**Kick-off: one-handed quick bar clamp**

Home woodworkers and fitters often hold a joint closed with one hand and have only the other for the clamp. We want a quick bar clamp that one hand, left or right, can set, tighten and release. We expect to sell 100,000 a year.

**What it must do**
- Take panels up to 500 mm wide with a 20 mm batten on each side, so open to at least 540 mm.
- Reach at least 65 mm in from the edge of the bar.
- Press with at least 750 N for a squeeze of no more than 300 N, and keep that force overnight after the hand lets go.
- Release at full force with one thumb, at no more than 80 N.
- Also push frames apart, over distances from 200 to 600 mm, with at least 500 N. The change must need no tools.
- Leave no marks on planed softwood.

**Limits**
- Mass no more than 900 g, because it is held at arm's length.
- Length no more than 900 mm, to fit our shipping carton.
- Hand span no more than 105 mm at any finger, measured over the outside of the grip.
- Life of 10,000 full clampings.
- Workshop use at 5 to 40 °C, with sawdust, glue drips and hands that leave a film of oil.

**Business**
- Factory cost no more than €7, packed.
- We make household hand tools. Final assembly is by hand at benches, with screwdrivers and small hand presses. We have no gluing or welding there, and no room for machining after assembly.

Please come back with a layout, the numbers behind it and a frank list of what falls short.

## Design

**What the loads ask for**

Force is lost when the hand lets go, so I size the clamp for 900 N, not 750 N. The pad's middle lies 64.5 mm from the bar's centre line. Each jaw therefore puts 900 x 64.5 = 58,000 N mm into the bar. The other hard case is a strong hand, 300 N on the trigger. Spreading turns the bar into a strut.

**Smooth bar or toothed bar**

A screw gives ample force, but turning it while steadying the clamp takes two hands. That leaves a squeezed trigger that walks the bar through a body. A toothed bar with a pawl holds without relying on friction. But a 2 mm tooth can give back up to 2 mm after each stroke, and some 300 teeth must be cut in every bar. At €7 I prefer a smooth drawn bar, gripped by steel plates that tilt and bite. They hold at any position, and I estimate the bar settles about 0.9 mm into the brake.

**The bar sets the mass**

I choose C45, 18 x 5 mm with 1.5 mm corner radii, 805 mm long. It weighs 88 mm² x 805 mm x 7.85 g/cm³ = 0.56 kg of a 0.80 kg clamp. A 19 x 6 mm bar adds 0.15 kg and breaks the 900 g limit. A 15 x 5 mm bar is lighter, but at 900 N and 600 mm the pads would spring apart by about 8 mm, against 4.7 mm here. That is another stroke or so before the force builds. Bending and tension give 58,000 x 9 / 2,285 + 900 / 88 = about 240 MPa, or 350 MPa at the 1,300 N that a squeeze can reach with little friction. Hardened C45 carries both, as it yields at 490 MPa or more.

Length follows from the opening. The front hole and the rear stop pin are 741.5 mm apart. Take off the body (81.5 mm), the two pad offsets (56 mm) and half the stop pin (2 mm), and 602 mm remains. Opening to 700 mm would need a bar just over 900 mm long.

**Making friction reliable on an oily bar**

Two hardened drive plates, 2.5 mm thick, have round-ended slots of 19.1 x 5.6 mm. They tilt 3.1 degrees before they bite, with the biting edges 3.4 mm apart along the bar. The round ends wedge on the bar's corner radii 50 degrees off its edge, and so grip 1.57 times as hard as flat ends.

The trigger pushes the plates 16.5 mm below the bar's centre. They lock themselves from a friction of 3.4 / (2 x 1.57 x 16.5) = 0.066. The brake lever has the same slot and a load arm of 13 mm, which gives 0.084. I expect 0.10 or more from oiled steel.

**Force against advance**

The trigger's pivot is 9.5 mm above its nose and 61 mm above the middle of the grip, 6.4 to 1. The pad load cocks the body on the bar. With nylon friction of 0.15 in guide slots 77 mm apart, 900 N at the pads needs about 1,200 N at the plates. The nose's arm grows to 10.5 mm during the stroke, so the hand gives 1,200 x 10.5 / 61 = 207 N, and the rest of the 300 N covers friction at nose and pivot, about 1,200 x 0.15 x (16 + 4) / 61 = 59 N, and 7 N for the drive spring.

A 14 mm arm would advance about 6 mm a stroke, but needs 290 N before that friction. I keep 9.5 mm and accept 4.1 mm a stroke.

**Holding and letting go**

The brake lever rocks on a 4 x 16 mm hardened pin in the handle's root. The pin presses on the nylon with 900 / (4 x 16) = 14 MPa. A spring keeps the lever cocked, so the bar slips through when closing and jams when the load tries to open it. The lever's bent tail comes out above the handle, on the middle plane, where either thumb pushes it forward.

**A jaw that changes ends**

A riveted end jaw is cheapest, but cannot spread. A thumb screw would do, but can work loose. I use a 6 mm steel pin through jaw and bar, held in by a spring. A knob blocks it until it has been turned a quarter turn; then a push of 8 mm frees the jaw. The bar has a hole at each end, and with the jaw on the tail, pad facing away, the same strokes push outward. A stop pin near each hole lines the jaw up and ends the travel.

**Shells, grips and pads**

Body, cover, trigger and end jaw are PA6-GF30. Die-cast aluminium would creep less, but is twice as heavy at equal walls. The body is a box open on one side, so the mechanism is laid in and covered. The drive spring, 23.2 mm across, goes round the bar. Only a local bulge on each side makes room for it, so the rest of the box stays slim.

Handle and trigger carry a 1.4 mm TPE skin. The pads are TPE with grooved faces, slid over flanges. They are toed in by 0.75 degrees to take up the jaws' play.

**How the pieces are made**

At 100,000 a year, moulds and press tools pay, and they put the detail into the pieces rather than into bench work.

- **Nylon pieces:** injection moulded. Body, trigger and end jaw part in the bar's plane, with slides for slots and hollows; the cover is a straight pull. This asks for draft, even walls and I-section arms.
- **Soft skins:** a second shot, ending at steps where the mould shuts off.
- **Button, knob and pin plate:** ABS, straight pull, the plate moulded over its pin.
- **Drive plates and brake lever:** pressed, with shaved slots, then hardened. The lever is not tumbled, since the slot's edges must stay sharp.
- **Bar:** sawn from drawn flat, drilled, chamfered at the front, hardened softer than the plates, and blackened.
- **Pads and release cap:** moulded in TPE, open at one end so that the steel inside can draw out.
- **Lock pin:** headed from wire, hardened and zinc plated.
- **Springs:** coiled with closed ends.

I buy the fulcrum pin, two slotted spring pins as stops, five 2.9 mm cover screws and two 2.2 mm plate screws.

**Assembly from the open side**

1. Lay the body down. Put in the fulcrum pin, the brake lever with its cap, the three springs and the plates, then the trigger on its post.
2. Hold the release and thread the bar through, chamfer first.
3. Screw on the cover and press in the stop pins.
4. Slide on the pads, and the end jaw on the bar.
5. Drop spring, knob and button into the jaw, and screw the pin plate to the button from below.

**Check against the brief**

- **Either hand:** met, except for opening the clamp with one hand. Grip and release are symmetrical about the bar's plane. One hand can also push the bar shut, but opening it takes a thumb on the release and a pull on the jaw. How the same hand does both isn't shown, and must be worked out.
- **Opening 540 mm:** met as modelled, 602 mm at the pads' tips. The shorter bar that spreading needs brings it to 552 mm, which leaves 12 mm for the pad's spring. That the spring fits there is yet to be shown.
- **Reach 65 mm:** met at the pads' tips, 64.5 + 18 - 9 = 73.5 mm. Their middle reaches 55.5 mm.
- **750 N from a 300 N squeeze:** met by calculation while squeezing, about 900 N with the hand at the middle of the grip.
- **Force kept overnight:** missed by my estimate. The settling costs most on short, hard work: at 100 mm the bar gives only about 4.7 x 100 / 600 = 0.8 mm, less than it settles. With dry, rough guide slots I expect less than 750 N to stay. The bar also bears on bare nylon, which will creep at full force. The body's slots need hard, slippery liners, and one pad a spring behind it: to lose no more than 150 N, the clamp must give 0.9 x 900 / 150 = 5.4 mm on any work, which costs about a stroke. Creep in the nylon arms and soft pads asks for more, still to be worked out. How the liners are held and where the spring sits are still to be worked out, and the force must then be measured overnight.
- **Thumb release 80 N:** missed. I estimate 120 N at 750 N clamped, and 150 N on a dry bar. A shorter load arm would ease it, but cost the brake its hold on an oily bar. Squeezing the trigger first unloads the brake. A longer tail would run into the hand, so a second lever between thumb and tail must cut the push to a quarter: 150 x 1,300 / 750 / 4 = 65 N on a dry bar, even at 1,300 N. The thumb then moves four times as far, and the lever's place above the hand has to be worked out.
- **Spreading 200 to 600 mm at 500 N, without tools:** missed, because the bar isn't safe under a full squeeze. Force and range are there by calculation, 160 to 795 mm, and the jaw changes ends by hand. The bar buckles sideways at π² x 210,000 x 178 / 600² = 1,020 N, twice the need. At 900 N it would bow from about 640 mm and could spring out, and with little friction at nose and pivot a 300 N squeeze gives up to 900 x 300 / 207 = 1,300 N, which bows it from about 530 mm. So the bar must be 15 x 7 mm and 50 mm shorter: that carries about 1,500 N at its full 745 mm, for 0.05 kg more, and the pads spring apart 1 mm more. Slots, stop pins and the jaw's lock must grow with its thickness. The trigger's fork and the posts beside the bar must make room too: the posts end 3.2 mm from the middle plane, and the thicker bar reaches 3.5 mm. Spare bar stands out past the body, so the work must leave room beside it.
- **No marks on softwood:** to be tested. Pressure is about 1.7 MPa if evenly shared, and 2.5 MPa at 1,300 N. Softwood yields across the grain at some 2 to 3 MPa, so the pads may have to be larger.
- **Mass 900 g:** met as modelled, 800 g. The thicker bar brings it to about 850 g, which leaves 50 g for liners, spring and second lever; these must still be weighed.
- **Length 900 mm:** met, 805 mm, and 755 mm with the shorter bar.
- **Hand span 105 mm:** met, about 89 mm at the trigger's lower end, the widest place.
- **10,000 clampings:** to be tested. The corner of the end jaw's large window is the place to watch.
- **Workshop use:** missed on an oily bar, the rest to be tested. The cover keeps most chips out, but nothing is sealed. A bar drawn to h11 can be as small as 17.89 x 4.925 mm, and with a slot 0.05 mm too long the brake locks itself only from a friction of 4.5 / (2 x 1.49 x 13) = 0.12. Under oil I can count on only 0.10. A slip lets go of the work, so bar and slots must be held to closer limits, still to be worked out, at some cost.
- **€7:** not costed. The plain bar, two identical plates and moulded-in detail serve it, but the changes listed here add to it. The sum, with them and the packing, is due before release.

Two weak spots lie outside the targets. Advance may fall to about 2.7 mm with the smallest bar and a large slot, which the closer limits must also mend. The soft pads can be pulled off by hand, so the barbs that hold them must grow; they aren't drawn so yet.

I haven't yet put the liners, spring, second lever, thicker bar and closer limits into the model that follows. All five hold up its release, the last two because someone could be hurt.

design.py (build123d, millimetres) builds the pieces and their assembly, and ends with product, the parts list, where each made piece names the folder of its shop programs. Its other words: bodies: what moves as one, the first standing still; joins: how the copies of a body hold; joints: a tree, each at 0 in the pose drawn; after: joints that move first; holds_by: the pair that keeps a setting, or hand, or load; stops: copies that meet at the end of a range; followers: pushed along until they touch; springs: their two ends; order: each copy with the way it comes from, and how far; show: about six seconds of the product at work; stands: false if it is held, hung or bolted down; comes_out: pulls right out; yearly: how many are made in a year; spec: the ratings, loads, sizes and flows of such a product; turn: leaves its place by turning. Part 1 of 2:

FILE: design.py
"""One-handed quick bar clamp, 600 mm. It lies on its side: x runs along the bar to its tail, y toward the pads."""
from itertools import accumulate, pairwise
from math import asin, atan, cos, degrees, radians, sin, sqrt, tan

from build123d import *


# Outlines are lists of corners (x, y, radius); the outlines of the two hand grips are (x, y, how far the rounding reaches in)
DRAFT, CORE_DRAFT, EDGE_R = 1, 0.6, 0.6  # draft on outer faces; on cores, ribs and slides
GRIP_T = 1.4  # soft skin on handle and trigger
GATE_ROOM = 0.4  # added to the play where a gate's vestige, up to 0.5 high, faces another piece

# Bar, from its front end
BAR_L, BAR_W, BAR_T, BAR_R = 805, 18, 5, 1.5
BAR_LEAD = 0.8  # chamfer on the front end, which is threaded through the mechanism
FRONT_HOLE = 24
TAIL_HOLE, BAR_HOLE_D = 785, 6.2
STOP_IN, STOP_D, STOP_L, STOP_WALL, STOP_CHAMFER, STOP_SLOT = 19.5, 4, 8, 0.8, 0.75, 0.5  # ISO 8752 spring pin, 4.4 to 4.6 before fitting and drawn as fitted
STOPS = [TAIL_HOLE - STOP_IN, FRONT_HOLE + STOP_IN]  # the front one lies in the end jaw, and ends the travel when spreading

# Pad, from the middle of its face, and the flange that it slides over
PAD_T, PAD_L, PAD_W, PAD_Y, PAD_WALL, PAD_PARTING = 11, 36, 28, 64.5, 3.3, 9.5
GROOVE_W, GROOVE_DEEP, CROSS_PITCH, CROSS_Y, LONG_PITCH = 1.6, 1.2, 6.7, 2.5, 8
FLANGE_T, FLANGE_HALF, FLANGE_LOW, FLANGE_TOP, BARB_R = 4.5, 11.3, -16, 14.5, 1
ARM_HALF, WEB_HALF = 9.5, 1.8
TOE, TOE_Y = 0.75, PAD_L / 2 - 1  # the pads meet at their tips first, and come parallel once the jaws have rocked back in their play

# Body, from where the bar enters its front face
PAD_FACE = -16.5
BOX_L, BOX_TOP, BOX_LOW, BOX_HALF, RIM_W, RIM_HALF = 81.5, 23, -24, 10.5, 2.2, 11.2
BOX = [(0, BOX_TOP, 3), (0, BOX_LOW, 2), (20.5, BOX_LOW, 35), (32.5, -33.3), (70, -29.8), (BOX_L, BOX_LOW, 4), (BOX_L, BOX_TOP, 3)]
BULGE_X, BULGE_L, BULGE_R, BULGE_TOP = 41, 61.5, 17.5, 14
BODY_ARM = [(-10, 77.8), (-10, 55.5), (8.5, 42, 30), (10.7, 24.5, 1), (8, 22), (75, 22), (70.5, 25.5, 6), (59, 48.5, 55)]
BODY_POCKETS = [[(-8.7, 73.7, 1), (-8.7, 58.3, 1), (2.5, 50, 25), (10.8, 37, 1.2), (18.3, 62.5, 1.5)],
                [(21.2, 61.5, 1.5), (12.3, 32, 6), (13.7, 23.5, 1), (68, 23.5, 1), (57, 46, 50)]]
BODY_WINDOWS = [[(-2, 64, 1.5), (7, 50.5, 1), (10, 58.5, 1.5)],
                [(26.5, 51.5, 3), (20, 30, 3), (47.5, 30, 3), (49.5, 37.5, 4), (39, 46, 30)]]

# Handle: the soft skin covers the zone; the mouth and the cells behind it are open toward the trigger
HANDLE_HALF, HANDLE_WALL, HANDLE_END, MOUTH_HALF, CELL_HALF = 10.3, 3.7, -114.5, 8.2, 6.8
HANDLE = [(35, -118.2, 9), (47.5, -117.5, 9), (59.5, -114.3, 9), (69.5, -107.3, 9), (74.5, -96.5, 10), (74.3, -85, 11), (71, -72, 11),
          (67, -61, 10), (64.3, -52, 8), (63.2, -44, 5), (64.5, -37, 2.5), (68, -31.5, 1.5), (71, -26, 1.5), (64, -18, 2), (15, -22, 2)]
HANDLE_FRONT = [(26, -28), (37.5, -36.9, 22), (47.5, -70, 120), (47.5, -125), (85, -125), (85, -28)]
HANDLE_ZONE = [(72, -37), (49.5, -46.5, 16), (54, -84, 150), (54, -125), (85, -125), (85, -37)]
HANDLE_MOUTH = [(20, -33.2), (20, -125), (52.5, -125), (52.5, -84, 150), (47.7, -46, 12), (58.5, -40), (59.5, -36.2), (43, -35.9), (43, -33.2)]
HANDLE_CELLS = [(-37.5, -42.8), (-44.3, -70.7), (-72.2, -94.2), (-95.7, -118)]

# Inside the box
ROOM_HALF, ROOM_TOP, ROOM_LOW, BRAKE_LOW, END_WALL, TROUGH_R = 8, 20, -33.5, -30, 4.5, 12
SEAT_X, SEAT_T, GUIDE_PLAY, GUSSET, TAIL_GAP = 57, 3, 0.4, 10, -23  # below TAIL_GAP the rear wall is cut back for the brake's tail
PIVOT, PIVOT_D, PIVOT_Z, PIVOT_CORE_D, PIVOT_BOSS_D = (19, -7), 8, 3.2, 3.4, 12  # posts on body and cover, either side of the bar
REST_Y, REST_D = 5, 4  # the posts that square the plates
REST_L, REST_RIB_T, REST_ROOT_R = 7.5, 1.8, 0.8  # a rib backs each post: plates that still bite a loaded bar are pulled onto it
ROOT = [(42.8, -37), (42.8, -25, 4), (54, -12.4, 2), (SEAT_X, -12.4), (SEAT_X, -9.5), (64.6, -9.5, 0.6), (64.6, -19, 4), (70.5, -31), (62, -37)]  # the handle's root, a deep cell that the cover closes
ROOT_CORING = [(55.3, -15.8, 1.5), (58.5, -15.8, 1), (62, -20.5, 1.5), (58.5, -24, 3), (58.5, -29.5, 3), (61, -33, 0.6), (53.5, -33, 1), (53.7, -25.5, 3), (48.8, -22.8, 1)]
SCREWS = [(6.4, 16.6), (6.6, -17), (50, 16.6), (48.3, -28.8), (63.5, -27.5)]  # the second boss stops the trigger, the last two are in the handle's root
BOSS_D, PILOT_D, PILOT_TOP, SCREW_HOLE_D, SCREW_SEAT_D = 8, 2.5, 7, 3.2, 5.8  # 2.9 mm screws for plastics
SPIGOT_H, SPIGOT_PLAY = 1.5, 0.2  # the cover's bosses sink the screws' heads and key it to the body
COVER = [(2.25, 20.75, 1.5), (2.25, -23.8), (20.5, -23.8, 35), (32.5, -33.3), (66, -33.3), (69.5, -29.8), (79.1, -25), (79.1, 20.75, 1.5)]
COVER_SEAT_TOP, GATE_NOTCH_W = BOX_TOP - RIM_W + 0.2, 6  # the rim is notched opposite the cover's gate

# Trigger, from the bar's middle over its pivot
TRIGGER_HALF = 7.5
TRIGGER = [(-8, -18, 1), (-11.7, -24, 1), (-16, -30, 1.5), (-18.3, -34, 3), (-18, -40.5, 5), (-17.2, -49.5, 6.5), (-18.6, -57.5, 6.5),
           (-20.2, -63.5, 6.5), (-20.2, -70.5, 6.5), (-21.8, -77, 6.5), (-24.6, -82, 6.5), (-25.9, -88, 6.5), (-28.8, -93, 6),
           (-32.5, -98, 5), (-36, -104, 4), (-37, -108.5, 3), (-33, -111.5, 2), (-25, -110, 1.5), (-17, -104, 1), (-9, -90, 1),
           (-3, -73, 1), (0.5, -60, 1), (3, -45, 1), (5.5, -37.5, 1), (11, -32, 1), (12, -28.5, 1), (1, -23, 1)]
TRIGGER_ZONE = [(-24, -29.5), (-15.5, -32, 3), (-7.5, -57.5, 55), (-15, -85.5, 30), (-23.5, -96, 6), (-39, -93.5), (-39, -29.5)]
HUB_R, HUB_FRONT = 11, 7  # the pivot's eye is deepest behind and above its post, where it carries the nose's load
NOSE_R, NOSE_Y, NOSE_TURN, FORK_HALF, FORK_LOW, STROKE = 15.5, -16.5, 31, 3.4, -16.5, 29.5
NOSE_ARM = PIVOT[1] - NOSE_Y
HEEL_RELIEF = [(2, -23.6), (14, -30), (14, -20), (2, -20)]  # clears the plates at the end of the stroke
TRIGGER_HOLLOW = [(-5.5, -18), (-7.5, -24.5), (-13, -32.5, 5), (-12, -53.5, 60), (-17.3, -83.5, 40), (-33.7, -107), (26, -107), (26, -18)]
TRIGGER_CELLS = [(-20, -46.5), (-48, -75.5), (-77, -106.3)]

# Drive plates and brake lever tilt until their slots bite the bar, BITE apart along it. The slots' round ends wedge on the bar's
# corner radii, 50 degrees off its edge, and so grip 1.57 times as hard as flat ends. A plate locks itself from a friction of
# BITE / (2 x 1.57 x its load's arm) up: 0.066 for the drive and 0.084 for the brake
PLATE_T, PLATE_L, PLATE_W, PLATE_R, SLOT_L, SLOT_W = 2.5, 39, 15, 2, 19.1, 5.6
WEDGE = asin((BAR_T / 2 - BAR_R) / (SLOT_W / 2 - BAR_R))
BAR_SPAN, SLOT_SPAN = BAR_W - 2 * BAR_R * (1 - cos(WEDGE)), SLOT_L - SLOT_W * (1 - cos(WEDGE))  # across the points that touch
BITE = sqrt(SLOT_SPAN**2 + PLATE_T**2 - BAR_SPAN**2)
COCK = degrees(atan(BITE / BAR_SPAN) - atan(PLATE_T / SLOT_SPAN))  # the tilt at which they bite
PLATE_X = PIVOT[0] + HUB_R
LEVER_T, LEVER_W, LEVER_TOP, LEVER_R = PLATE_T, 13, 32.5, 2  # its top end and the plates' line the slots up against the box's top wall
FULCRUM, KNEE, BEND, BEND_R, TAIL_L = (66.7, -13), 4.5, 40, 4, 32
SLOT_Y = -FULCRUM[1] / cos(radians(COCK))
DOWEL_D, DOWEL_L, DOWEL_PLAY = 4, 16, 0.1  # ISO 8734 pin that the lever rocks on, in a groove of the handle's root
DOWEL_AT = (FULCRUM[0] - (LEVER_T + DOWEL_D) / 2 * cos(radians(COCK)), FULCRUM[1] - (LEVER_T + DOWEL_D) / 2 * sin(radians(COCK)))
CAP_L, CAP_WALL, CAP_SQUEEZE = 14, 1.6, 0.15
CATCH_D, CATCH_AT, CATCH_H = 4, 6, 0.6  # a hole in the lever's tail, and the cap's pips in it

# End jaw, from its lock pin
JAW_PAD, BLOCK_END, BLOCK_TOP = 39.5, 22.2, 18
JAW_PLAY, JAW_DRAFT = 0.6, 0.5  # at the slot's mouths; the draft leaves 0.2 in its middle, and its lands lie flat on the bar under load
BLOCK = [(-BLOCK_END, BLOCK_TOP, 1), (-BLOCK_END, -13, 1), (0, -25, 42), (BLOCK_END, -13, 1), (BLOCK_END, BLOCK_TOP, 1)]
JAW_ARM = [(-18.5, 20.5, 5), (-21.5, 16), (21.5, 16), (18.7, 20.5, 5), (20, 46, 22), (33, 56), (33, 76.7), (-18, 43.5, 38)]
JAW_POCKETS = [[(-15.3, 22, 2), (15.5, 22, 2), (17.3, 38, 3), (6.8, 55.8, 1.5), (-14.3, 42.2, 32)],
               [(9, 57.3, 1), (18.5, 41.5, 1.5), (23, 52, 14), (31.7, 59, 1), (31.7, 72.2, 1)]]
JAW_WINDOWS = [[(-9, 26.5, 2), (9, 26.5, 1.5), (11, 31.5, 2), (2.3, 45.5, 2), (-6.5, 38.5, 14)],
               [(16, 56, 1), (20.5, 50, 1), (27.5, 59, 1.5), (25.5, 62.5, 1.5)]]
COLLAR_D, COLLAR_Z, BORE_D, STOP_WAY_W, STOP_WAY_H = 36.8, 17, 34, 7.5, STOP_L + 0.7
STOP_WAY_END = STOP_D / 2 + 0.1 - STOP_IN  # pushed home on the stop pin, the jaw has its lock pin over the bar's hole
RELIEF_Y, RELIEF_HALF, RELIEF_R, RELIEF_END = 9.1, 3.5, 2.5, -15  # the slot's mouths are relieved on the bar's flat sides, to keep the block's walls thin
JAW_CORING = [(18.4, 11.6), (18.4, 14.8), (16, 16.2), (15.6, 19.7), (7, 19.7), (7, 17.8), (11.5, 15.5), (15.6, 11.6)]  # from below
CORE_PIN_AT, CORE_PIN_D, CORING_TOP = (17.4, -12.5), 2.6, 7
SLEEVE_W, SLEEVE_HALF, GUIDE_D, GUIDE_RIB_T, GUIDE_Z = 26, 5, 13, 2.6, -13.5

# Jaw lock: the pin passes through the bar and both walls of the jaw. Locked, the knob's feet stand over the jaw's sleeve.
# Open, they stand over two rods of the pin plate, so that a push on the knob or on the button carries the pin down out of the bar
BUTTON_D, BUTTON_TOP, BUTTON_WALL, MARK_R, MARK_W, MARK_H = 33.3, 18, 2, 2.3, 0.6, 0.25
GATE_FLAT = BUTTON_D / 2 - GATE_ROOM
KNOB_D, KNOB_TOP, FIN_T, FIN_R, FIN_TOP = 17, 18.3, 4, 3, 27.5
PRESS, LEG_Y, LEG_D = 8, 12.2, 5
LEG_PILOT_D, LEG_PILOT_L, PLATE_SCREW_Z = 1.9, 9, -16  # 2.2 mm screws for plastics
FOOT_R, FOOT_D, FOOT_TURN, ROD_D, LUG_R, LUG_T, LOCKED = 12, 3, -22, 4, 13.8, 2, -45
PIP_R, PIP_D, PIP_H, PIP_SLOPE, KNOB_PLAY = 11.3, 2, 0.4, 50, 0.6  # detent: pips on the lugs drop into the button's ceiling at both ends of the turn
PIN_D, PIN_L, PIN_HEAD_D, PIN_HEAD_H, PIN_Z = 6, 21.8, 9, 1.6, -16.6
LEGS = [(0, LEG_Y), (0, -LEG_Y)]
CEILING, SKIRT_Z = BUTTON_TOP - BUTTON_WALL, SLEEVE_HALF + PRESS

# Springs: wire, outside diameter, active coils, free length, fitted length
DRIVE_SPRING = (1.8, 23.2, 3.5, 29.5, SEAT_X - PLATE_X - 2 * PLATE_T)
BRAKE_SPRING = (0.6, 6, 5, 15, 10.2)
BRAKE_SPRINGS = [(66.6, 16.5), (68.5, -14)]  # the upper one cocks the lever; the lower one keeps it on its pin while the bar is drawn through
BUTTON_SPRING, BUTTON_SPRING_Z = (0.8, 13, 2, 17, 12.8), 4.2


def rect(x0, x1, y0, y1, r=0):
    return [(x0, y0, r), (x1, y0, r), (x1, y1, r), (x0, y1, r)]


def extruded(sketch, z0, z1, angle, edge):
    """A sketch at z0, extruded to z1 and narrowing by its draft; its edge there may be rounded."""
    with BuildPart() as feature:
        extrude(sketch, abs(z1 - z0), dir=(0, 0, 1))
        if angle:
            draft(feature.faces().sort_by(Axis.Z)[1:-1], Plane.XY, angle)
        if edge:
            fillet(feature.faces().sort_by(Axis.Z)[-1].edges(), edge)
        if z1 < z0:
            mirror(about=Plane.XY, mode=Mode.REPLACE)
    return Pos(0, 0, z0) * feature.solid()


def prism(corners, z0, z1, angle=DRAFT, edge=0):
    """A wall, rib or pocket from its outline."""
    with BuildSketch() as outline:
        Polygon(*[c[:2] for c in corners], align=None)
        for x, y, *radius in corners:
            if any(radius):
                fillet(outline.vertices().sort_by_distance((x, y))[0], radius[0])
    return extruded(outline.sketch, z0, z1, angle, edge)


def post(d, z0, z1, at=(0, 0), angle=CORE_DRAFT, edge=0):
    """A round boss or a cored hole."""
    with BuildSketch() as outline, Locations(at):
        Circle(d / 2)
    return extruded(outline.sketch, z0, z1, angle, edge)


def around(radius, turn, count=2):
    """Places evenly round the z axis."""
    return [(radius * cos(radians(turn + k * 360 / count)), radius * sin(radians(turn + k * 360 / count))) for k in range(count)]


def cells(spans, half, x0, x1, r=1, angle=CORE_DRAFT):
    """Hollows that a slide cores along x, each over a span of y."""
    return [Plane.YZ * prism(rect(a, b, -half, half, r), x0, x1, angle) for a, b in spans]


def bar_slot(play, x0, x1, angle=CORE_DRAFT):
    return cells([(-(BAR_W + play) / 2, (BAR_W + play) / 2)], (BAR_T + play) / 2, x0, x1, BAR_R + play / 2, angle)[0]


def pillow(rows, half, inset=0):
    """The upper half of a hand grip: an anticlockwise outline that rounds over into a flat side. With inset, what lies so far under its surface."""
    points = [Vector(x, y) for x, y, _ in rows]
    steps = [b - a for a, b in pairwise(points)]
    along = [(a.normalized() * b.length + b.normalized() * a.length).normalized() for a, b in pairwise([steps[0], *steps, steps[-1]])]
    run, levels = [0, *accumulate(s.length for s in steps)], []
    for angle in range(0, 81, 16):
        z, over = half * sin(radians(angle)) / sin(radians(80)), 1 - cos(radians(angle))
        depths = [inset + z * tan(radians(1.5 * DRAFT)) + over * max(r - inset, 0.5) for *_, r in rows]
        ring = [p + Vector(-t.Y * d, t.X * d, z) for p, t, d in zip(points, along, depths)]
        curves = [Edge.make_spline(ring[k:k + 6], [along[k], along[k:k + 6][-1]], parameters=run[k:k + 6], scale=False)
                  for k in range(0, len(steps), 5)]
        levels.append(Wire([*curves, Edge.make_line(ring[-1], ring[0])]))
    return Solid.make_loft(levels)


def skin(rows, half, zone):
    """The room of a soft grip: all within the zone that lies outside the rigid piece."""
    return prism(zone, half + 1, -1) - pillow(rows, half - GRIP_T, GRIP_T)


def pad_place(face, way):
    """The middle of a pad's face, toed in about its tip at x = face."""
    return Pos(face, PAD_Y + TOE_Y) * Rot(0, 0, way * TOE) * Pos(0, -TOE_Y)


def arm(outline, pockets, windows, face, way):
    """The upper half of an I-section jaw arm, with a tapered flange for the pad whose face is at x = face."""
    front, back = way * PAD_WALL, way * (PAD_WALL + FLANGE_T)
    lean = way * (FLANGE_TOP - FLANGE_LOW) * tan(radians(CORE_DRAFT))
    flange = [(front, FLANGE_LOW), (back + lean, FLANGE_LOW), (back - lean, FLANGE_TOP), (front + lean, FLANGE_TOP)]
    with BuildPart() as half:
        add(prism(outline, 0, ARM_HALF, edge=EDGE_R))
        add([prism(p, ARM_HALF + 0.5, WEB_HALF, edge=EDGE_R) for p in pockets], mode=Mode.SUBTRACT)
        add([prism(w, WEB_HALF + 0.5, -0.5, 3 * DRAFT) for w in windows], mode=Mode.SUBTRACT)
        add(pad_place(face, way) * prism([(x, y, EDGE_R) for x, y in flange], 0, FLANGE_HALF, CORE_DRAFT))
    return half.part


def vault(radius, crest, base, length):
    """A strip of a cylinder over the drive spring, with ends that slope 1 in 2."""
    x0, x1, rise = BULGE_X - length / 2, BULGE_X + length / 2, crest + 1 - base
    with BuildPart() as strip:
        with BuildSketch(Plane.YZ), Locations((0, crest - radius)):
            Circle(radius)
        extrude(amount=BOX_L)
        with BuildSketch(Plane.XZ):
            Polygon((x0 - 1, base - 0.5), (x1 + 1, base - 0.5), (x1 - 2 * rise, crest + 1), (x0 + 2 * rise, crest + 1), align=None)
        extrude(amount=radius, both=True, mode=Mode.INTERSECT)
    return strip.part


def side_wall():
    """What body and cover both have: the bulge, the trough in it, the trigger's pivot, the plates' rest and a rib beside each brake spring."""
    bulge = vault(BULGE_R, BULGE_TOP, BOX_HALF, BULGE_L)
    with BuildPart() as rest:
        add(post(REST_D, TROUGH_R + 0.5, PIVOT_Z, (PLATE_X - REST_D / 2 + 0.05, REST_Y)))
        add(prism(rect(PLATE_X - REST_L, PLATE_X - REST_D / 2, REST_Y - REST_RIB_T / 2, REST_Y + REST_RIB_T / 2, 0.5), TROUGH_R + 0.5, PIVOT_Z, CORE_DRAFT))
    with BuildPart() as trough:
        add(vault(TROUGH_R, TROUGH_R, ROOM_HALF, BULGE_L - 2))
        add(rest, mode=Mode.SUBTRACT)
        fillet(trough.edges(Select.NEW).filter_by_position(Axis.Z, ROOM_HALF, TROUGH_R), REST_ROOT_R)
    with BuildPart() as posts:
        add([post(PIVOT_BOSS_D, TROUGH_R + 0.5, TRIGGER_HALF + 0.25, PIVOT), rest.part])
        add(bulge + prism(BOX, 0, BOX_HALF, 0), mode=Mode.INTERSECT)
        add(post(PIVOT_D, ROOM_HALF, PIVOT_Z, PIVOT, edge=0.4))
        add([prism(rect(x + 3.5, x + 9, y - 1, y + 1, 0.5), ROOM_HALF + 1, BRAKE_SPRING[1] / 2 + 0.3) for x, y in BRAKE_SPRINGS])
    return bulge, trough.part, posts.part


def make_bar():
    with BuildPart() as bar:
        with BuildSketch(Plane.YZ):
            RectangleRounded(BAR_W, BAR_T, BAR_R)
        extrude(amount=BAR_L)
        chamfer(bar.faces().sort_by(Axis.X)[0].edges(), BAR_LEAD)
        with Locations((FRONT_HOLE, 0), (TAIL_HOLE, 0)):
            Hole(BAR_HOLE_D / 2)
        with Locations(*[(x, 0) for x in STOPS]):
            Hole(STOP_D / 2)
    return bar.part


def handle_half():
    return pillow(HANDLE, HANDLE_HALF) & prism(HANDLE_FRONT, 0, RIM_HALF)

def box_pocket():
    """The mechanism's room, open to the cover, and downward for trigger and brake lever"""
    step, rear = SEAT_X + SEAT_T, BOX_L - END_WALL
    corners = [(END_WALL + GUSSET, ROOM_TOP, 3), (END_WALL, ROOM_TOP - GUSSET, 1.5), (END_WALL, ROOM_LOW), (step, ROOM_LOW),
               (step, BRAKE_LOW), (BOX_L, BRAKE_LOW), (BOX_L, TAIL_GAP - END_WALL), (rear, TAIL_GAP), (rear, ROOM_TOP, 1.5)]
    return prism(corners, -RIM_HALF - 1, ROOM_HALF, CORE_DRAFT)


def body_slots():
    return [bar_slot(GUIDE_PLAY, -1, END_WALL + 1), bar_slot(GUIDE_PLAY, BOX_L + 1, BOX_L - END_WALL - 1)]


def handle_hollow():
    """The upper half of the handle's inside: the trigger nests in its mouth, and stops at its floor."""
    with BuildPart() as hollow:
        add(cells(HANDLE_CELLS, CELL_HALF, 40, 75))
        add(pillow(HANDLE, CELL_HALF + 0.7, HANDLE_WALL), mode=Mode.INTERSECT)
        add(cells([(HANDLE_END, 0)], MOUTH_HALF, 25, 65, TRIGGER_HALF)[0] & prism(HANDLE_MOUTH, -1, BOX_HALF, 0))
    return hollow.part

def make_body():
    bulge, trough, posts = side_wall()
    root, tip, lever_back = BULGE_TOP - 1, -ROOM_HALF - 1, FULCRUM[0] + LEVER_T / 2
    (upper_x, upper), (lower_x, lower), (boss_x, boss_y), nest = *BRAKE_SPRINGS, SCREWS[2], BRAKE_SPRING[1] / 2 + 0.15
    ribs = [ROOT, rect(SEAT_X - 0.1, SEAT_X + SEAT_T, FULCRUM[1], BOX_TOP),  # the drive spring's seat
            rect(lever_back, BOX_L, BAR_W / 2 + 0.8, upper - nest, 0.8),  # stops the brake lever when it is square
            rect(lower_x + 3, BOX_L, lower - nest - 1.8, -BAR_W / 2 - 0.3, 0.5)]  # holds the lower brake spring
    rails = [rect(SEAT_X + 1, x - 0.3, y - 0.8, y + 0.8) for x, y in ((upper_x, upper - 5), (lower_x, lower - 4))]  # the lever lies on them until the bar is in
    with BuildPart() as room:
        add([box_pocket(), trough])
        add([prism(r, root, tip, CORE_DRAFT) for r in ribs] + [prism(r, root, LEVER_W / 2 + 0.3) for r in rails], mode=Mode.SUBTRACT)
        add(post(BOSS_D, root, tip, SCREWS[1]), mode=Mode.SUBTRACT)
        add(prism(rect(boss_x - BOSS_D / 2, boss_x + BOSS_D / 2, boss_y - BOSS_D / 2, BOX_TOP + 2, BOSS_D / 2 - 0.1), root, SPIGOT_H - ROOM_HALF, CORE_DRAFT), mode=Mode.SUBTRACT)
        add(prism(ROOT_CORING, tip, ROOM_HALF, CORE_DRAFT, 1))
        add(prism(rect(lower_x + 2, lower_x + BRAKE_SPRING[4] + 0.15, lower - nest - 0.15, lower + nest + 0.15, 0.5), tip, ROOM_HALF, CORE_DRAFT))
        add(post(DOWEL_D + DOWEL_PLAY, tip, DOWEL_L / 2 + 0.2, DOWEL_AT, 0))
        add(posts, mode=Mode.SUBTRACT)
        add(prism(rect(SEAT_X - 1, SEAT_X + SEAT_T + 1, -BAR_W / 2 - 0.7, BAR_W / 2 + 0.7), tip, BAR_T / 2 + 0.5, CORE_DRAFT))  # passes the bar
        add(prism(rect(RIM_W - 0.2, BOX_L - RIM_W + 0.2, ROOM_LOW - 0.2, COVER_SEAT_TOP, 1.5), -RIM_HALF - 1, -ROOM_HALF))  # seats the cover
        add(prism(rect(BULGE_X - GATE_NOTCH_W / 2, BULGE_X + GATE_NOTCH_W / 2, BAR_W / 2, COVER_SEAT_TOP + GATE_ROOM, EDGE_R), -RIM_HALF - 1, -ROOM_HALF))  # clears its gate
        add([post(BOSS_D, tip, SPIGOT_H - ROOM_HALF, at) for at in SCREWS])
    with BuildPart() as body:
        add(prism(BOX, 0, RIM_HALF, edge=EDGE_R))
        add(prism(rect(RIM_W, BOX_L - RIM_W, 2 * BOX_LOW, BOX_TOP - RIM_W, 1.5), RIM_HALF + 0.5, BOX_HALF, 10), mode=Mode.SUBTRACT)  # sunk panel
        add(handle_half() - skin(HANDLE, HANDLE_HALF, HANDLE_ZONE))
        add(arm(BODY_ARM, BODY_POCKETS, BODY_WINDOWS, PAD_FACE, 1))
        add(handle_hollow(), mode=Mode.SUBTRACT)
        mirror(about=Plane.XY)
        add(bulge)
        add(room, mode=Mode.SUBTRACT)
        add(body_slots(), mode=Mode.SUBTRACT)
        add([post(PILOT_D, SPIGOT_H - ROOM_HALF, PILOT_TOP, at) for at in SCREWS], mode=Mode.SUBTRACT)
        add(post(PIVOT_CORE_D, 0, BOX_HALF - 1, PIVOT), mode=Mode.SUBTRACT)
    return body.part


def make_handle_grip():
    with BuildPart() as grip:
        add(handle_half())
        add(skin(HANDLE, HANDLE_HALF, HANDLE_ZONE), mode=Mode.INTERSECT)
        mirror(about=Plane.XY)
    return grip.part


def make_cover():
    bulge, trough, posts = side_wall()
    with BuildPart() as cover:
        add([prism(COVER, ROOM_HALF, BOX_HALF, edge=EDGE_R), bulge])
        add(trough, mode=Mode.SUBTRACT)
        add([posts] + [post(BOSS_D - SPIGOT_PLAY, ROOM_HALF, ROOM_HALF - SPIGOT_H, at, edge=0.3) for at in SCREWS])
        add(post(PIVOT_CORE_D, 0, BOX_HALF - 1, PIVOT), mode=Mode.SUBTRACT)
        with Locations(*[(*at, BOX_HALF) for at in SCREWS]):
            CounterBoreHole(SCREW_HOLE_D / 2, SCREW_SEAT_D / 2, BOX_HALF - ROOM_HALF)
        mirror(about=Plane.XY, mode=Mode.REPLACE)
    return cover.part


def trigger_half():
    return pillow(TRIGGER, TRIGGER_HALF) - prism(HEEL_RELIEF, TRIGGER_HALF + 1, -0.5, CORE_DRAFT)


def trigger_head():
    """It turns beside the bar's lower edge, and its nose pushes the plates below the bar"""
    top, knee = PIVOT[1] + HUB_R, Vector(HUB_R, NOSE_Y - NOSE_R * tan(radians(NOSE_TURN / 2)))
    chin = knee + Vector(0, -9).rotate(Axis.Z, -NOSE_TURN)
    corners = [(HUB_R, top, HUB_R), (-HUB_FRONT, top, HUB_FRONT), (-9, -23), (chin.X, chin.Y), (knee.X, knee.Y, NOSE_R)]
    return prism(corners, 0, TRIGGER_HALF, CORE_DRAFT)


def trigger_fork():
    """Where the bar passes through the head"""
    return cells([(FORK_LOW, HUB_R + 2)], FORK_HALF - 0.1, HUB_R + 1, -15)[0]


def trigger_hollow():
    outline = prism(TRIGGER_HOLLOW, -TRIGGER_HALF, TRIGGER_HALF, 0)
    return [cell & outline for cell in cells(TRIGGER_CELLS, FORK_HALF + 0.1, 15, -34)]


def make_trigger():
    with BuildPart() as trigger:
        add(trigger_half())
        add(skin(TRIGGER, TRIGGER_HALF, TRIGGER_ZONE), mode=Mode.SUBTRACT)
        add(trigger_head())
        add(trigger_hollow(), mode=Mode.SUBTRACT)
        add(trigger_fork(), mode=Mode.SUBTRACT)
        add(post(PIVOT_D + 0.3, ROOM_HALF, 0, (0, PIVOT[1])), mode=Mode.SUBTRACT)
        mirror(about=Plane.XY)
    return trigger.part


def make_trigger_grip():
    with BuildPart() as grip:
        add(pillow(TRIGGER, TRIGGER_HALF))
        add(skin(TRIGGER, TRIGGER_HALF, TRIGGER_ZONE), mode=Mode.INTERSECT)
        mirror(about=Plane.XY)
    return grip.part


def make_drive_plate():
    with BuildPart() as plate:
        with BuildSketch(Plane.YZ):
            RectangleRounded(PLATE_L, PLATE_W, PLATE_R)
            SlotOverall(SLOT_L, SLOT_W, mode=Mode.SUBTRACT)
        extrude(amount=PLATE_T)
    return plate.part


def make_brake_lever():
    tail = Vector(sin(radians(BEND)), -cos(radians(BEND)))
    with BuildPart() as lever:
        with BuildSketch():
            with BuildLine():
                FilletPolyline((0, LEVER_TOP), (0, -KNEE), Vector(0, -KNEE) + tail * TAIL_L, radius=BEND_R + LEVER_T / 2)
            trace(line_width=LEVER_T)
        extrude(amount=LEVER_W / 2, both=True)
        across = lever.edges().filter_by(lambda e: abs(e.length - LEVER_T) < 1e-4).sort_by(Axis.Y)
        fillet(across[:2] + across[-2:], LEVER_R)
        with BuildSketch(Plane.YZ), Locations((SLOT_Y, 0)):
            SlotOverall(SLOT_L, SLOT_W)
        with BuildSketch(Plane(Vector(0, -KNEE) + tail * (TAIL_L - CATCH_AT), tail, tail.cross(Vector(0, 0, 1)))):
            Circle(CATCH_D / 2)
        extrude(amount=LEVER_T, both=True, mode=Mode.SUBTRACT)
    return lever.part


def make_release_cap():
    with BuildPart() as cap:
        w, t = LEVER_W / 2 + CAP_WALL, LEVER_T / 2 + CAP_WALL
        add(prism(rect(-w, w, -t, t, 1.8), 0, CAP_L, CORE_DRAFT, 1.3))
        with BuildSketch():  # grips the lever's tail
            Rectangle(LEVER_W - 2 * CAP_SQUEEZE, LEVER_T - 2 * CAP_SQUEEZE)
        extrude(amount=CAP_L - CAP_WALL, mode=Mode.SUBTRACT)
        add(Plane.XZ * post(CATCH_D + 0.1, LEVER_T / 2 + 0.2, LEVER_T / 2 - CATCH_H, (0, CAP_L - CAP_WALL - CATCH_AT), 40))
        mirror(about=Plane.XZ)
    return cap.part


def jaw_slots():
    """The front and the rear half of the bar's slot. Grooves in each mouth take a stop pin: the rear when clamping, the front when spreading."""
    end = BLOCK_END + 0.5
    front = bar_slot(JAW_PLAY, -end, 0, JAW_DRAFT) + cells([(-RELIEF_Y, RELIEF_Y)], RELIEF_HALF, -end, RELIEF_END, RELIEF_R)
    front += cells([(-STOP_WAY_W / 2, STOP_WAY_W / 2)], STOP_WAY_H / 2, -end, STOP_WAY_END, 1.5)
    return [front, front.mirror(Plane.YZ)]


def make_end_jaw():
    notch = rect(-LEG_D / 2 - 0.4, around(FOOT_R, FOOT_TURN + 90)[0][0] + ROD_D / 2 + 0.4, BAR_W / 2 - 1, BORE_D / 2 - 1.8, 2)
    with BuildPart() as bore:  # a sleeve carries the bar across it, notched for the button's legs and the plate's rods
        add(post(BORE_D, COLLAR_Z + 1, -0.5))
        add(prism(rect(-BORE_D, BORE_D, -SLEEVE_W / 2, SLEEVE_W / 2), -1, SLEEVE_HALF), mode=Mode.SUBTRACT)
        with PolarLocations(0, 2):
            add(prism(notch, SLEEVE_HALF + 1, -0.5))
    with BuildPart() as coring:
        add(prism([(x, y, EDGE_R) for x, y in JAW_CORING], -ARM_HALF - 1, CORING_TOP, CORE_DRAFT))
        add(post(CORE_PIN_D, -ARM_HALF - 1, CORING_TOP, CORE_PIN_AT))
        mirror(about=Plane.YZ)
    with BuildPart() as jaw:
        add(prism(BLOCK, 0, ARM_HALF, edge=EDGE_R))
        add(post(COLLAR_D, 0, COLLAR_Z, angle=DRAFT, edge=0.4))
        add(arm(JAW_ARM, JAW_POCKETS, JAW_WINDOWS, JAW_PAD, -1))
        add(bore, mode=Mode.SUBTRACT)
        mirror(about=Plane.XY)
        add(post(GUIDE_D, 1 - SLEEVE_HALF, GUIDE_Z))  # guides the lock pin and takes its load
        add(prism(rect(-BORE_D / 2 - 0.5, BORE_D / 2 + 0.5, -GUIDE_RIB_T / 2, GUIDE_RIB_T / 2), 1 - SLEEVE_HALF, GUIDE_Z + 0.5))
        add(post(BUTTON_SPRING[1] + 0.6, SLEEVE_HALF + 1, BUTTON_SPRING_Z), mode=Mode.SUBTRACT)  # the spring's seat
        add(post(BUTTON_SPRING[1] - 2.2, BUTTON_SPRING_Z - 0.5, SLEEVE_HALF + 0.5))  # centres the spring and takes the pin's tip
        add(jaw_slots(), mode=Mode.SUBTRACT)
        add([post(PIN_D + 0.45, GUIDE_Z - 0.5, -1), post(PIN_D + 0.3, SLEEVE_HALF + 1, 1)], mode=Mode.SUBTRACT)
        add(coring, mode=Mode.SUBTRACT)
    return jaw.part


def pad_rooms():
    """The channel for the flange, open at the pad's low end, and the gap between the lips for the arm."""
    mouth = PAD_L / 2 + 1
    grow = (FLANGE_TOP + mouth) * tan(radians(CORE_DRAFT))
    channel = rect(PAD_WALL - 0.05, PAD_WALL + FLANGE_T + 2 * grow - 0.25, -FLANGE_HALF - grow - 0.05, FLANGE_HALF + grow + 0.05)
    gap = rect(-mouth - 1, FLANGE_TOP - 1, -ARM_HALF - 0.3, ARM_HALF + 0.3, 0.5)
    return [Plane.XZ * prism(channel, mouth, -FLANGE_TOP, CORE_DRAFT), Plane.YZ * prism(gap, PAD_T + 1, PAD_WALL + 2)]


def make_pad():
    outline = rect(-PAD_L / 2, PAD_L / 2, -PAD_W / 2, PAD_W / 2, 2)
    with BuildPart() as pad:
        add(Plane.YZ * prism(outline, PAD_PARTING, 0, edge=1))
        add(Plane.YZ * prism(outline, PAD_PARTING, PAD_T, edge=EDGE_R))
        add(pad_rooms(), mode=Mode.SUBTRACT)
        with Locations(*[(PAD_WALL + FLANGE_T / 2, FLANGE_LOW - 0.85, side * (FLANGE_HALF + 0.55)) for side in (1, -1)]):
            Sphere(BARB_R)  # barbs that click under the flange
        with BuildSketch(Plane.YZ):
            with Locations((CROSS_Y, 0)), GridLocations(CROSS_PITCH, 0, 5, 1):
                Rectangle(GROOVE_W, PAD_W + 2)
            with GridLocations(0, LONG_PITCH, 1, 3):
                Rectangle(PAD_L + 2, GROOVE_W)
        extrude(amount=GROOVE_DEEP, mode=Mode.SUBTRACT)
    return pad.part


def disc(z0, z1):
    """The blank of button and pin plate. A flat on its rim keeps the gate's vestige off the collar's bore"""
    with BuildPart() as blank:
        add(post(BUTTON_D, z0, z1, edge=1))
        add(prism(rect(-BUTTON_D, GATE_FLAT, -BUTTON_D, BUTTON_D), z0, z1, CORE_DRAFT), mode=Mode.INTERSECT)
    return blank.part


def make_jaw_button():
    with BuildPart() as button:
        add(disc(SKIRT_Z, BUTTON_TOP))
        add(post(2 * LUG_R + 1, SKIRT_Z - 1, CEILING, edge=0.4), mode=Mode.SUBTRACT)
        Hole(KNOB_D / 2 + 0.15)
        add([post(PIP_D + 0.15, CEILING, CEILING + PIP_H + 0.1, at, PIP_SLOPE) for at in around(PIP_R, LOCKED, 4)], mode=Mode.SUBTRACT)
        add([post(LEG_D, CEILING, GUIDE_Z, at, 0.5) for at in LEGS])  # they straddle the bar
        add([post(LEG_PILOT_D, GUIDE_Z, GUIDE_Z + LEG_PILOT_L, at) for at in LEGS], mode=Mode.SUBTRACT)
        with BuildSketch(Plane.XY.offset(BUTTON_TOP)):  # marks of the knob's two positions and the way between them
            with PolarLocations(LEG_Y, 2, 180, 180):
                Circle(MARK_R)
                Circle(MARK_R - MARK_W, mode=Mode.SUBTRACT)
                Rectangle(MARK_W, 2 * MARK_R + 1)
            SlotArc(Edge.make_circle(LEG_Y, start_angle=198, end_angle=252), MARK_W)
        extrude(amount=MARK_H)
    return button.part

def make_lock_knob():
    lug = 45 - degrees(asin(LEG_D / 2 / LEG_Y))  # the lugs meet the button's legs at both ends of a quarter turn
    with BuildPart() as knob:
        with BuildSketch(Plane.XZ):  # the fin, blended into the knob's top
            with BuildLine():
                RadiusArc((FIN_T / 2 + FIN_R, KNOB_TOP - 0.1), (FIN_T / 2, KNOB_TOP + FIN_R), 1.1 * FIN_R)
                Polyline((FIN_T / 2, KNOB_TOP + FIN_R), (FIN_T / 2 - 0.3, FIN_TOP + 1), (0, FIN_TOP + 1))
                mirror(about=Plane.YZ)
                Line((FIN_T / 2 + FIN_R, KNOB_TOP - 0.1), (-FIN_T / 2 - FIN_R, KNOB_TOP - 0.1))
            make_face()
        extrude(amount=KNOB_D / 2, both=True)
        add(post(KNOB_D - 0.6, KNOB_TOP - 1, FIN_TOP, angle=3, edge=FIN_R), mode=Mode.INTERSECT)
        add(post(KNOB_D, CEILING, KNOB_TOP, edge=0.4))
        with BuildSketch(Plane.XY.offset(CEILING)):  # flange and lugs, which the spring presses against the button
            Circle(KNOB_D / 2 + 0.9)
            with PolarLocations(0, 2, LOCKED):
                Polygon((0, 0), *[Vector(2 * LUG_R, 0).rotate(Axis.Z, a) for a in (-lug, lug)], align=None)
            Circle(LUG_R, mode=Mode.INTERSECT)
        extrude(amount=-LUG_T)
        add([post(PIP_D, CEILING, CEILING + PIP_H, at, PIP_SLOPE) for at in around(PIP_R, LOCKED)])
        add([post(FOOT_D, CEILING - 1, SLEEVE_HALF + KNOB_PLAY, at) for at in around(FOOT_R, FOOT_TURN)])
        add(post(BUTTON_SPRING[1] + 0.6, CEILING - LUG_T - 1, BUTTON_SPRING_Z + BUTTON_SPRING[4]), mode=Mode.SUBTRACT)  # the spring's seat
    return knob.part


def make_lock_pin():
    with BuildPart() as pin:
        add(post(PIN_HEAD_D, 0, PIN_HEAD_H, angle=0))
        fillet(pin.edges().filter_by(GeomType.CIRCLE), 0.3)
        add(post(PIN_D, 0, PIN_L, angle=0, edge=EDGE_R))
    return pin.part

def make_pin_plate():
    rods = around(FOOT_R, FOOT_TURN + 90)
    bosses = [post(GUIDE_D + 1, -BUTTON_TOP, GUIDE_Z + 1)] + [post(1.5 * LEG_D, -BUTTON_TOP, GUIDE_Z + 1, at) for at in LEGS + rods]
    with BuildPart() as plate:
        add(disc(GUIDE_Z, -BUTTON_TOP))
        add(post(BUTTON_D - 2 * BUTTON_WALL, GUIDE_Z + 1, 2.5 - BUTTON_TOP, edge=EDGE_R) - bosses, mode=Mode.SUBTRACT)
        add([post(ROD_D, GUIDE_Z, SLEEVE_HALF, at) for at in rods])  # they rise beside the bar to the knob's feet
        add(Pos(0, 0, PIN_Z) * make_lock_pin(), mode=Mode.SUBTRACT)
        with Locations(Plane.XY.offset(-BUTTON_TOP).reverse()), Locations(*LEGS):
            CounterBoreHole(1.2, 2.3, BUTTON_TOP + PLATE_SCREW_Z)
    return plate.part


def make_spring(wire, outer, coils, free, fitted):
    with BuildPart() as spring:
        with BuildSketch():
            Circle(outer / 2)
            Circle(outer / 2 - wire, mode=Mode.SUBTRACT)
        extrude(amount=fitted)
    return spring.part


def make_drive_spring():
    return make_spring(*DRIVE_SPRING)


def make_brake_spring():
    return make_spring(*BRAKE_SPRING)


def make_button_spring():
    return make_spring(*BUTTON_SPRING)


def make_stop_pin():
    with BuildPart() as pin:
        Cylinder(STOP_D / 2, STOP_L)
        chamfer(pin.edges().filter_by(GeomType.CIRCLE), STOP_CHAMFER, STOP_WALL / 2)
        Hole(STOP_D / 2 - STOP_WALL)
        with Locations((STOP_D / 2, 0)):
            Box(STOP_D, STOP_SLOT, STOP_L, mode=Mode.SUBTRACT)
    return pin.part


def make_fulcrum_pin():
    with BuildPart() as pin:
        Cylinder(DOWEL_D / 2, DOWEL_L)
        chamfer(pin.edges().filter_by(GeomType.CIRCLE), 0.3)
    return pin.part


def make_screw(d, length, head_d, head_h):
    with BuildPart() as screw:
        add([post(head_d, 0, head_h, angle=0, edge=head_h / 2), post(d, 0, 0.8 * d - length, angle=0), post(d, 0.8 * d - length, -length, angle=26)])
        with BuildSketch(Plane.XY.offset(head_h)):
            Rectangle(d, 0.25 * d)
            Rectangle(0.25 * d, d)
        extrude(amount=-head_h / 2, mode=Mode.SUBTRACT)
    return screw.part


MID = BUTTON_TOP
JAW_X = PAD_FACE - JAW_PAD
BAR_X = JAW_X - FRONT_HOLE
OPENING = BAR_X + STOPS[0] - STOP_D / 2 - BOX_L

if __name__ == "__main__":
    at_body, at_jaw, at_trigger = Location((0, 0, MID)), Location((JAW_X, 0, MID)), Location((PIVOT[0], 0, MID))
    at_lever = Location((*FULCRUM, MID), (0, 0, COCK))
    at_cap = at_lever * Pos(0, -KNEE) * Rot(0, 0, BEND) * Location(Plane((0, CAP_L - CAP_WALL - TAIL_L, 0), (0, 0, 1), (0, -1, 0)))
    pad, plate, stop_pin, brake_spring = make_pad(), make_drive_plate(), make_stop_pin(), make_brake_spring()
    cover_screw, plate_screw = make_screw(2.9, 13, 5.5, 2.4), make_screw(2.2, 9.5, 4.2, 1.8)
    assembly = Compound(children=[
        at_body * make_body(),  # Body-1
        at_body * make_handle_grip(),  # Handle grip-1
        at_body * make_cover(),  # Cover-1
        *[Location((*at, MID - ROOM_HALF), (180, 0, 0)) * cover_screw for at in SCREWS],  # Cover screw
        at_trigger * make_trigger(),  # Trigger-1
        at_trigger * make_trigger_grip(),  # Trigger grip-1
        *[Location((PLATE_X + k * PLATE_T, 0, MID)) * plate for k in range(2)],  # Drive plate
        Location((PLATE_X + 2 * PLATE_T, 0, MID), (0, 90, 0)) * make_drive_spring(),  # Drive spring-1
        at_lever * make_brake_lever(),  # Brake lever-1
        at_cap * make_release_cap(),  # Release cap-1
        Location((*DOWEL_AT, MID)) * make_fulcrum_pin(),  # Fulcrum pin-1
        *[Location((*at, MID), (0, 90, 0)) * brake_spring for at in BRAKE_SPRINGS],  # Brake spring
        Location((BAR_X, 0, MID)) * make_bar(),  # Bar-1
        *[Location((BAR_X + x, 0, MID)) * stop_pin for x in STOPS],  # Stop pin
        at_jaw * make_end_jaw(),  # End jaw-1
        at_jaw * make_jaw_button(),  # Jaw button-1
        at_jaw * make_lock_knob(),  # Lock knob-1
        Location((JAW_X, 0, MID + BUTTON_SPRING_Z)) * make_button_spring(),  # Button spring-1
        at_jaw * make_pin_plate(),  # Pin plate-1
        Location((JAW_X, 0, MID + PIN_Z)) * make_lock_pin(),  # Lock pin-1
        *[at_jaw * Location((*at, PLATE_SCREW_Z), (180, 0, 0)) * plate_screw for at in LEGS],  # Plate screw
        *[at_body * pad_place(PAD_FACE, way) * Rot(0, turn, 0) * pad for way, turn in ((1, 0), (-1, 180))],  # Pad
    ])

# A stroke pushes the plates by FEED. They first rock on their rest until they bite
FEED = NOSE_ARM * sin(radians(STROKE)) + (NOSE_R - HUB_R) * (1 - cos(radians(STROKE)))
ADVANCE = FEED - (REST_Y - NOSE_Y) * tan(radians(COCK))
HAND, CLAMPING, FRICTION = 300, 900, 0.15  # newtons on the trigger, and between the pads while it is squeezed; nylon on steel
RUB = 2 * FRICTION / (BOX_L - END_WALL)  # drag in the body's two slots, for each N mm that cocks it on the bar
PUSH = CLAMPING * (1 + RUB * PAD_Y) / (1 + RUB * NOSE_Y)  # newtons on the plates
TAIL_WAY = [sin(radians(COCK + BEND)), -cos(radians(COCK + BEND)), 0]
NYLON = {"material": "PA6-GF30", "finish": "#303133 plastic"}
BLUE = "#2a6ed8 plastic"
product = {
    "name": "Quick bar clamp, 600 mm",
    "yearly": 100000,
    "pieces": {
        "Body": {"folder": "body", **NYLON},
        "Cover": {"folder": "cover", **NYLON},
        "Trigger": {"folder": "trigger", **NYLON},
        "End jaw": {"folder": "end_jaw", **NYLON},
        "Handle grip": {"folder": "handle_grip", "material": "TPE", "finish": "#4a86e8 plastic"},
        "Trigger grip": {"folder": "trigger_grip", "material": "TPE", "finish": "#4a86e8 plastic"},
        "Pad": {"folder": "pad", "material": "TPE", "finish": BLUE},
        "Release cap": {"folder": "release_cap", "material": "TPE", "finish": BLUE},
        "Jaw button": {"folder": "jaw_button", "material": "ABS", "finish": BLUE},
        "Lock knob": {"folder": "lock_knob", "material": "ABS", "finish": BLUE},
        "Pin plate": {"folder": "pin_plate", "material": "ABS", "finish": BLUE},
        "Lock pin": {"folder": "lock_pin", "material": "bolt steel 23MnB4", "finish": "zinc steel"},
        "Bar": {"folder": "bar", "material": "steel C45", "finish": "blackened steel"},
        "Drive plate": {"folder": "drive_plate", "material": "steel C45", "finish": "zinc steel"},
        "Brake lever": {"folder": "brake_lever", "material": "steel C45", "finish": "blackened steel"},
        "Drive spring": {"folder": "drive_spring", "material": "spring steel", "finish": "blackened steel"},
        "Brake spring": {"folder": "brake_spring", "material": "spring steel", "finish": "blackened steel"},
        "Button spring": {"folder": "button_spring", "material": "spring steel", "finish": "blackened steel"},
        "Fulcrum pin": {"bought": "parallel pin ISO 8734 4 x 16, hardened", "material": "hardened steel, 60 HRC", "finish": "ground steel", "grams": 1.6},
        "Cover screw": {"bought": "TAPPING 2.9x13"},
        "Plate screw": {"bought": "TAPPING 2.2x9.5"},
        "Stop pin": {"bought": "slotted spring pin ISO 8752 4 x 8, heavy duty, 11.24 kN", "material": "spring steel", "finish": "oiled spring steel", "grams": 0.5},
    },
    "bodies": {
        "body": ["Body-1"],
        "trigger": ["Trigger-1", "Trigger grip-1"],
        "plates": ["Drive plate-1", "Drive plate-2"],
        "brake": ["Brake lever-1", "Release cap-1"],
        "bar": ["Bar-1", "Stop pin-1", "Stop pin-2"],
        "jaw": ["End jaw-1", "Pad-2"],
        "button": ["Jaw button-1", "Pin plate-1", "Lock pin-1", "Plate screw-1", "Plate screw-2"],
        "knob": ["Lock knob-1"],
    },
    "joins": [
        ["Handle grip-1", "Body-1", "overmould"], ["Trigger grip-1", "Trigger-1", "overmould"], ["Pin plate-1", "Lock pin-1", "overmould"],
        ["Pad-1", "Body-1", "snap"], ["Pad-2", "End jaw-1", "snap"], ["Release cap-1", "Brake lever-1", "snap"],
        ["Stop pin-1", "Bar-1", "press"], ["Stop pin-2", "Bar-1", "press"],
    ],
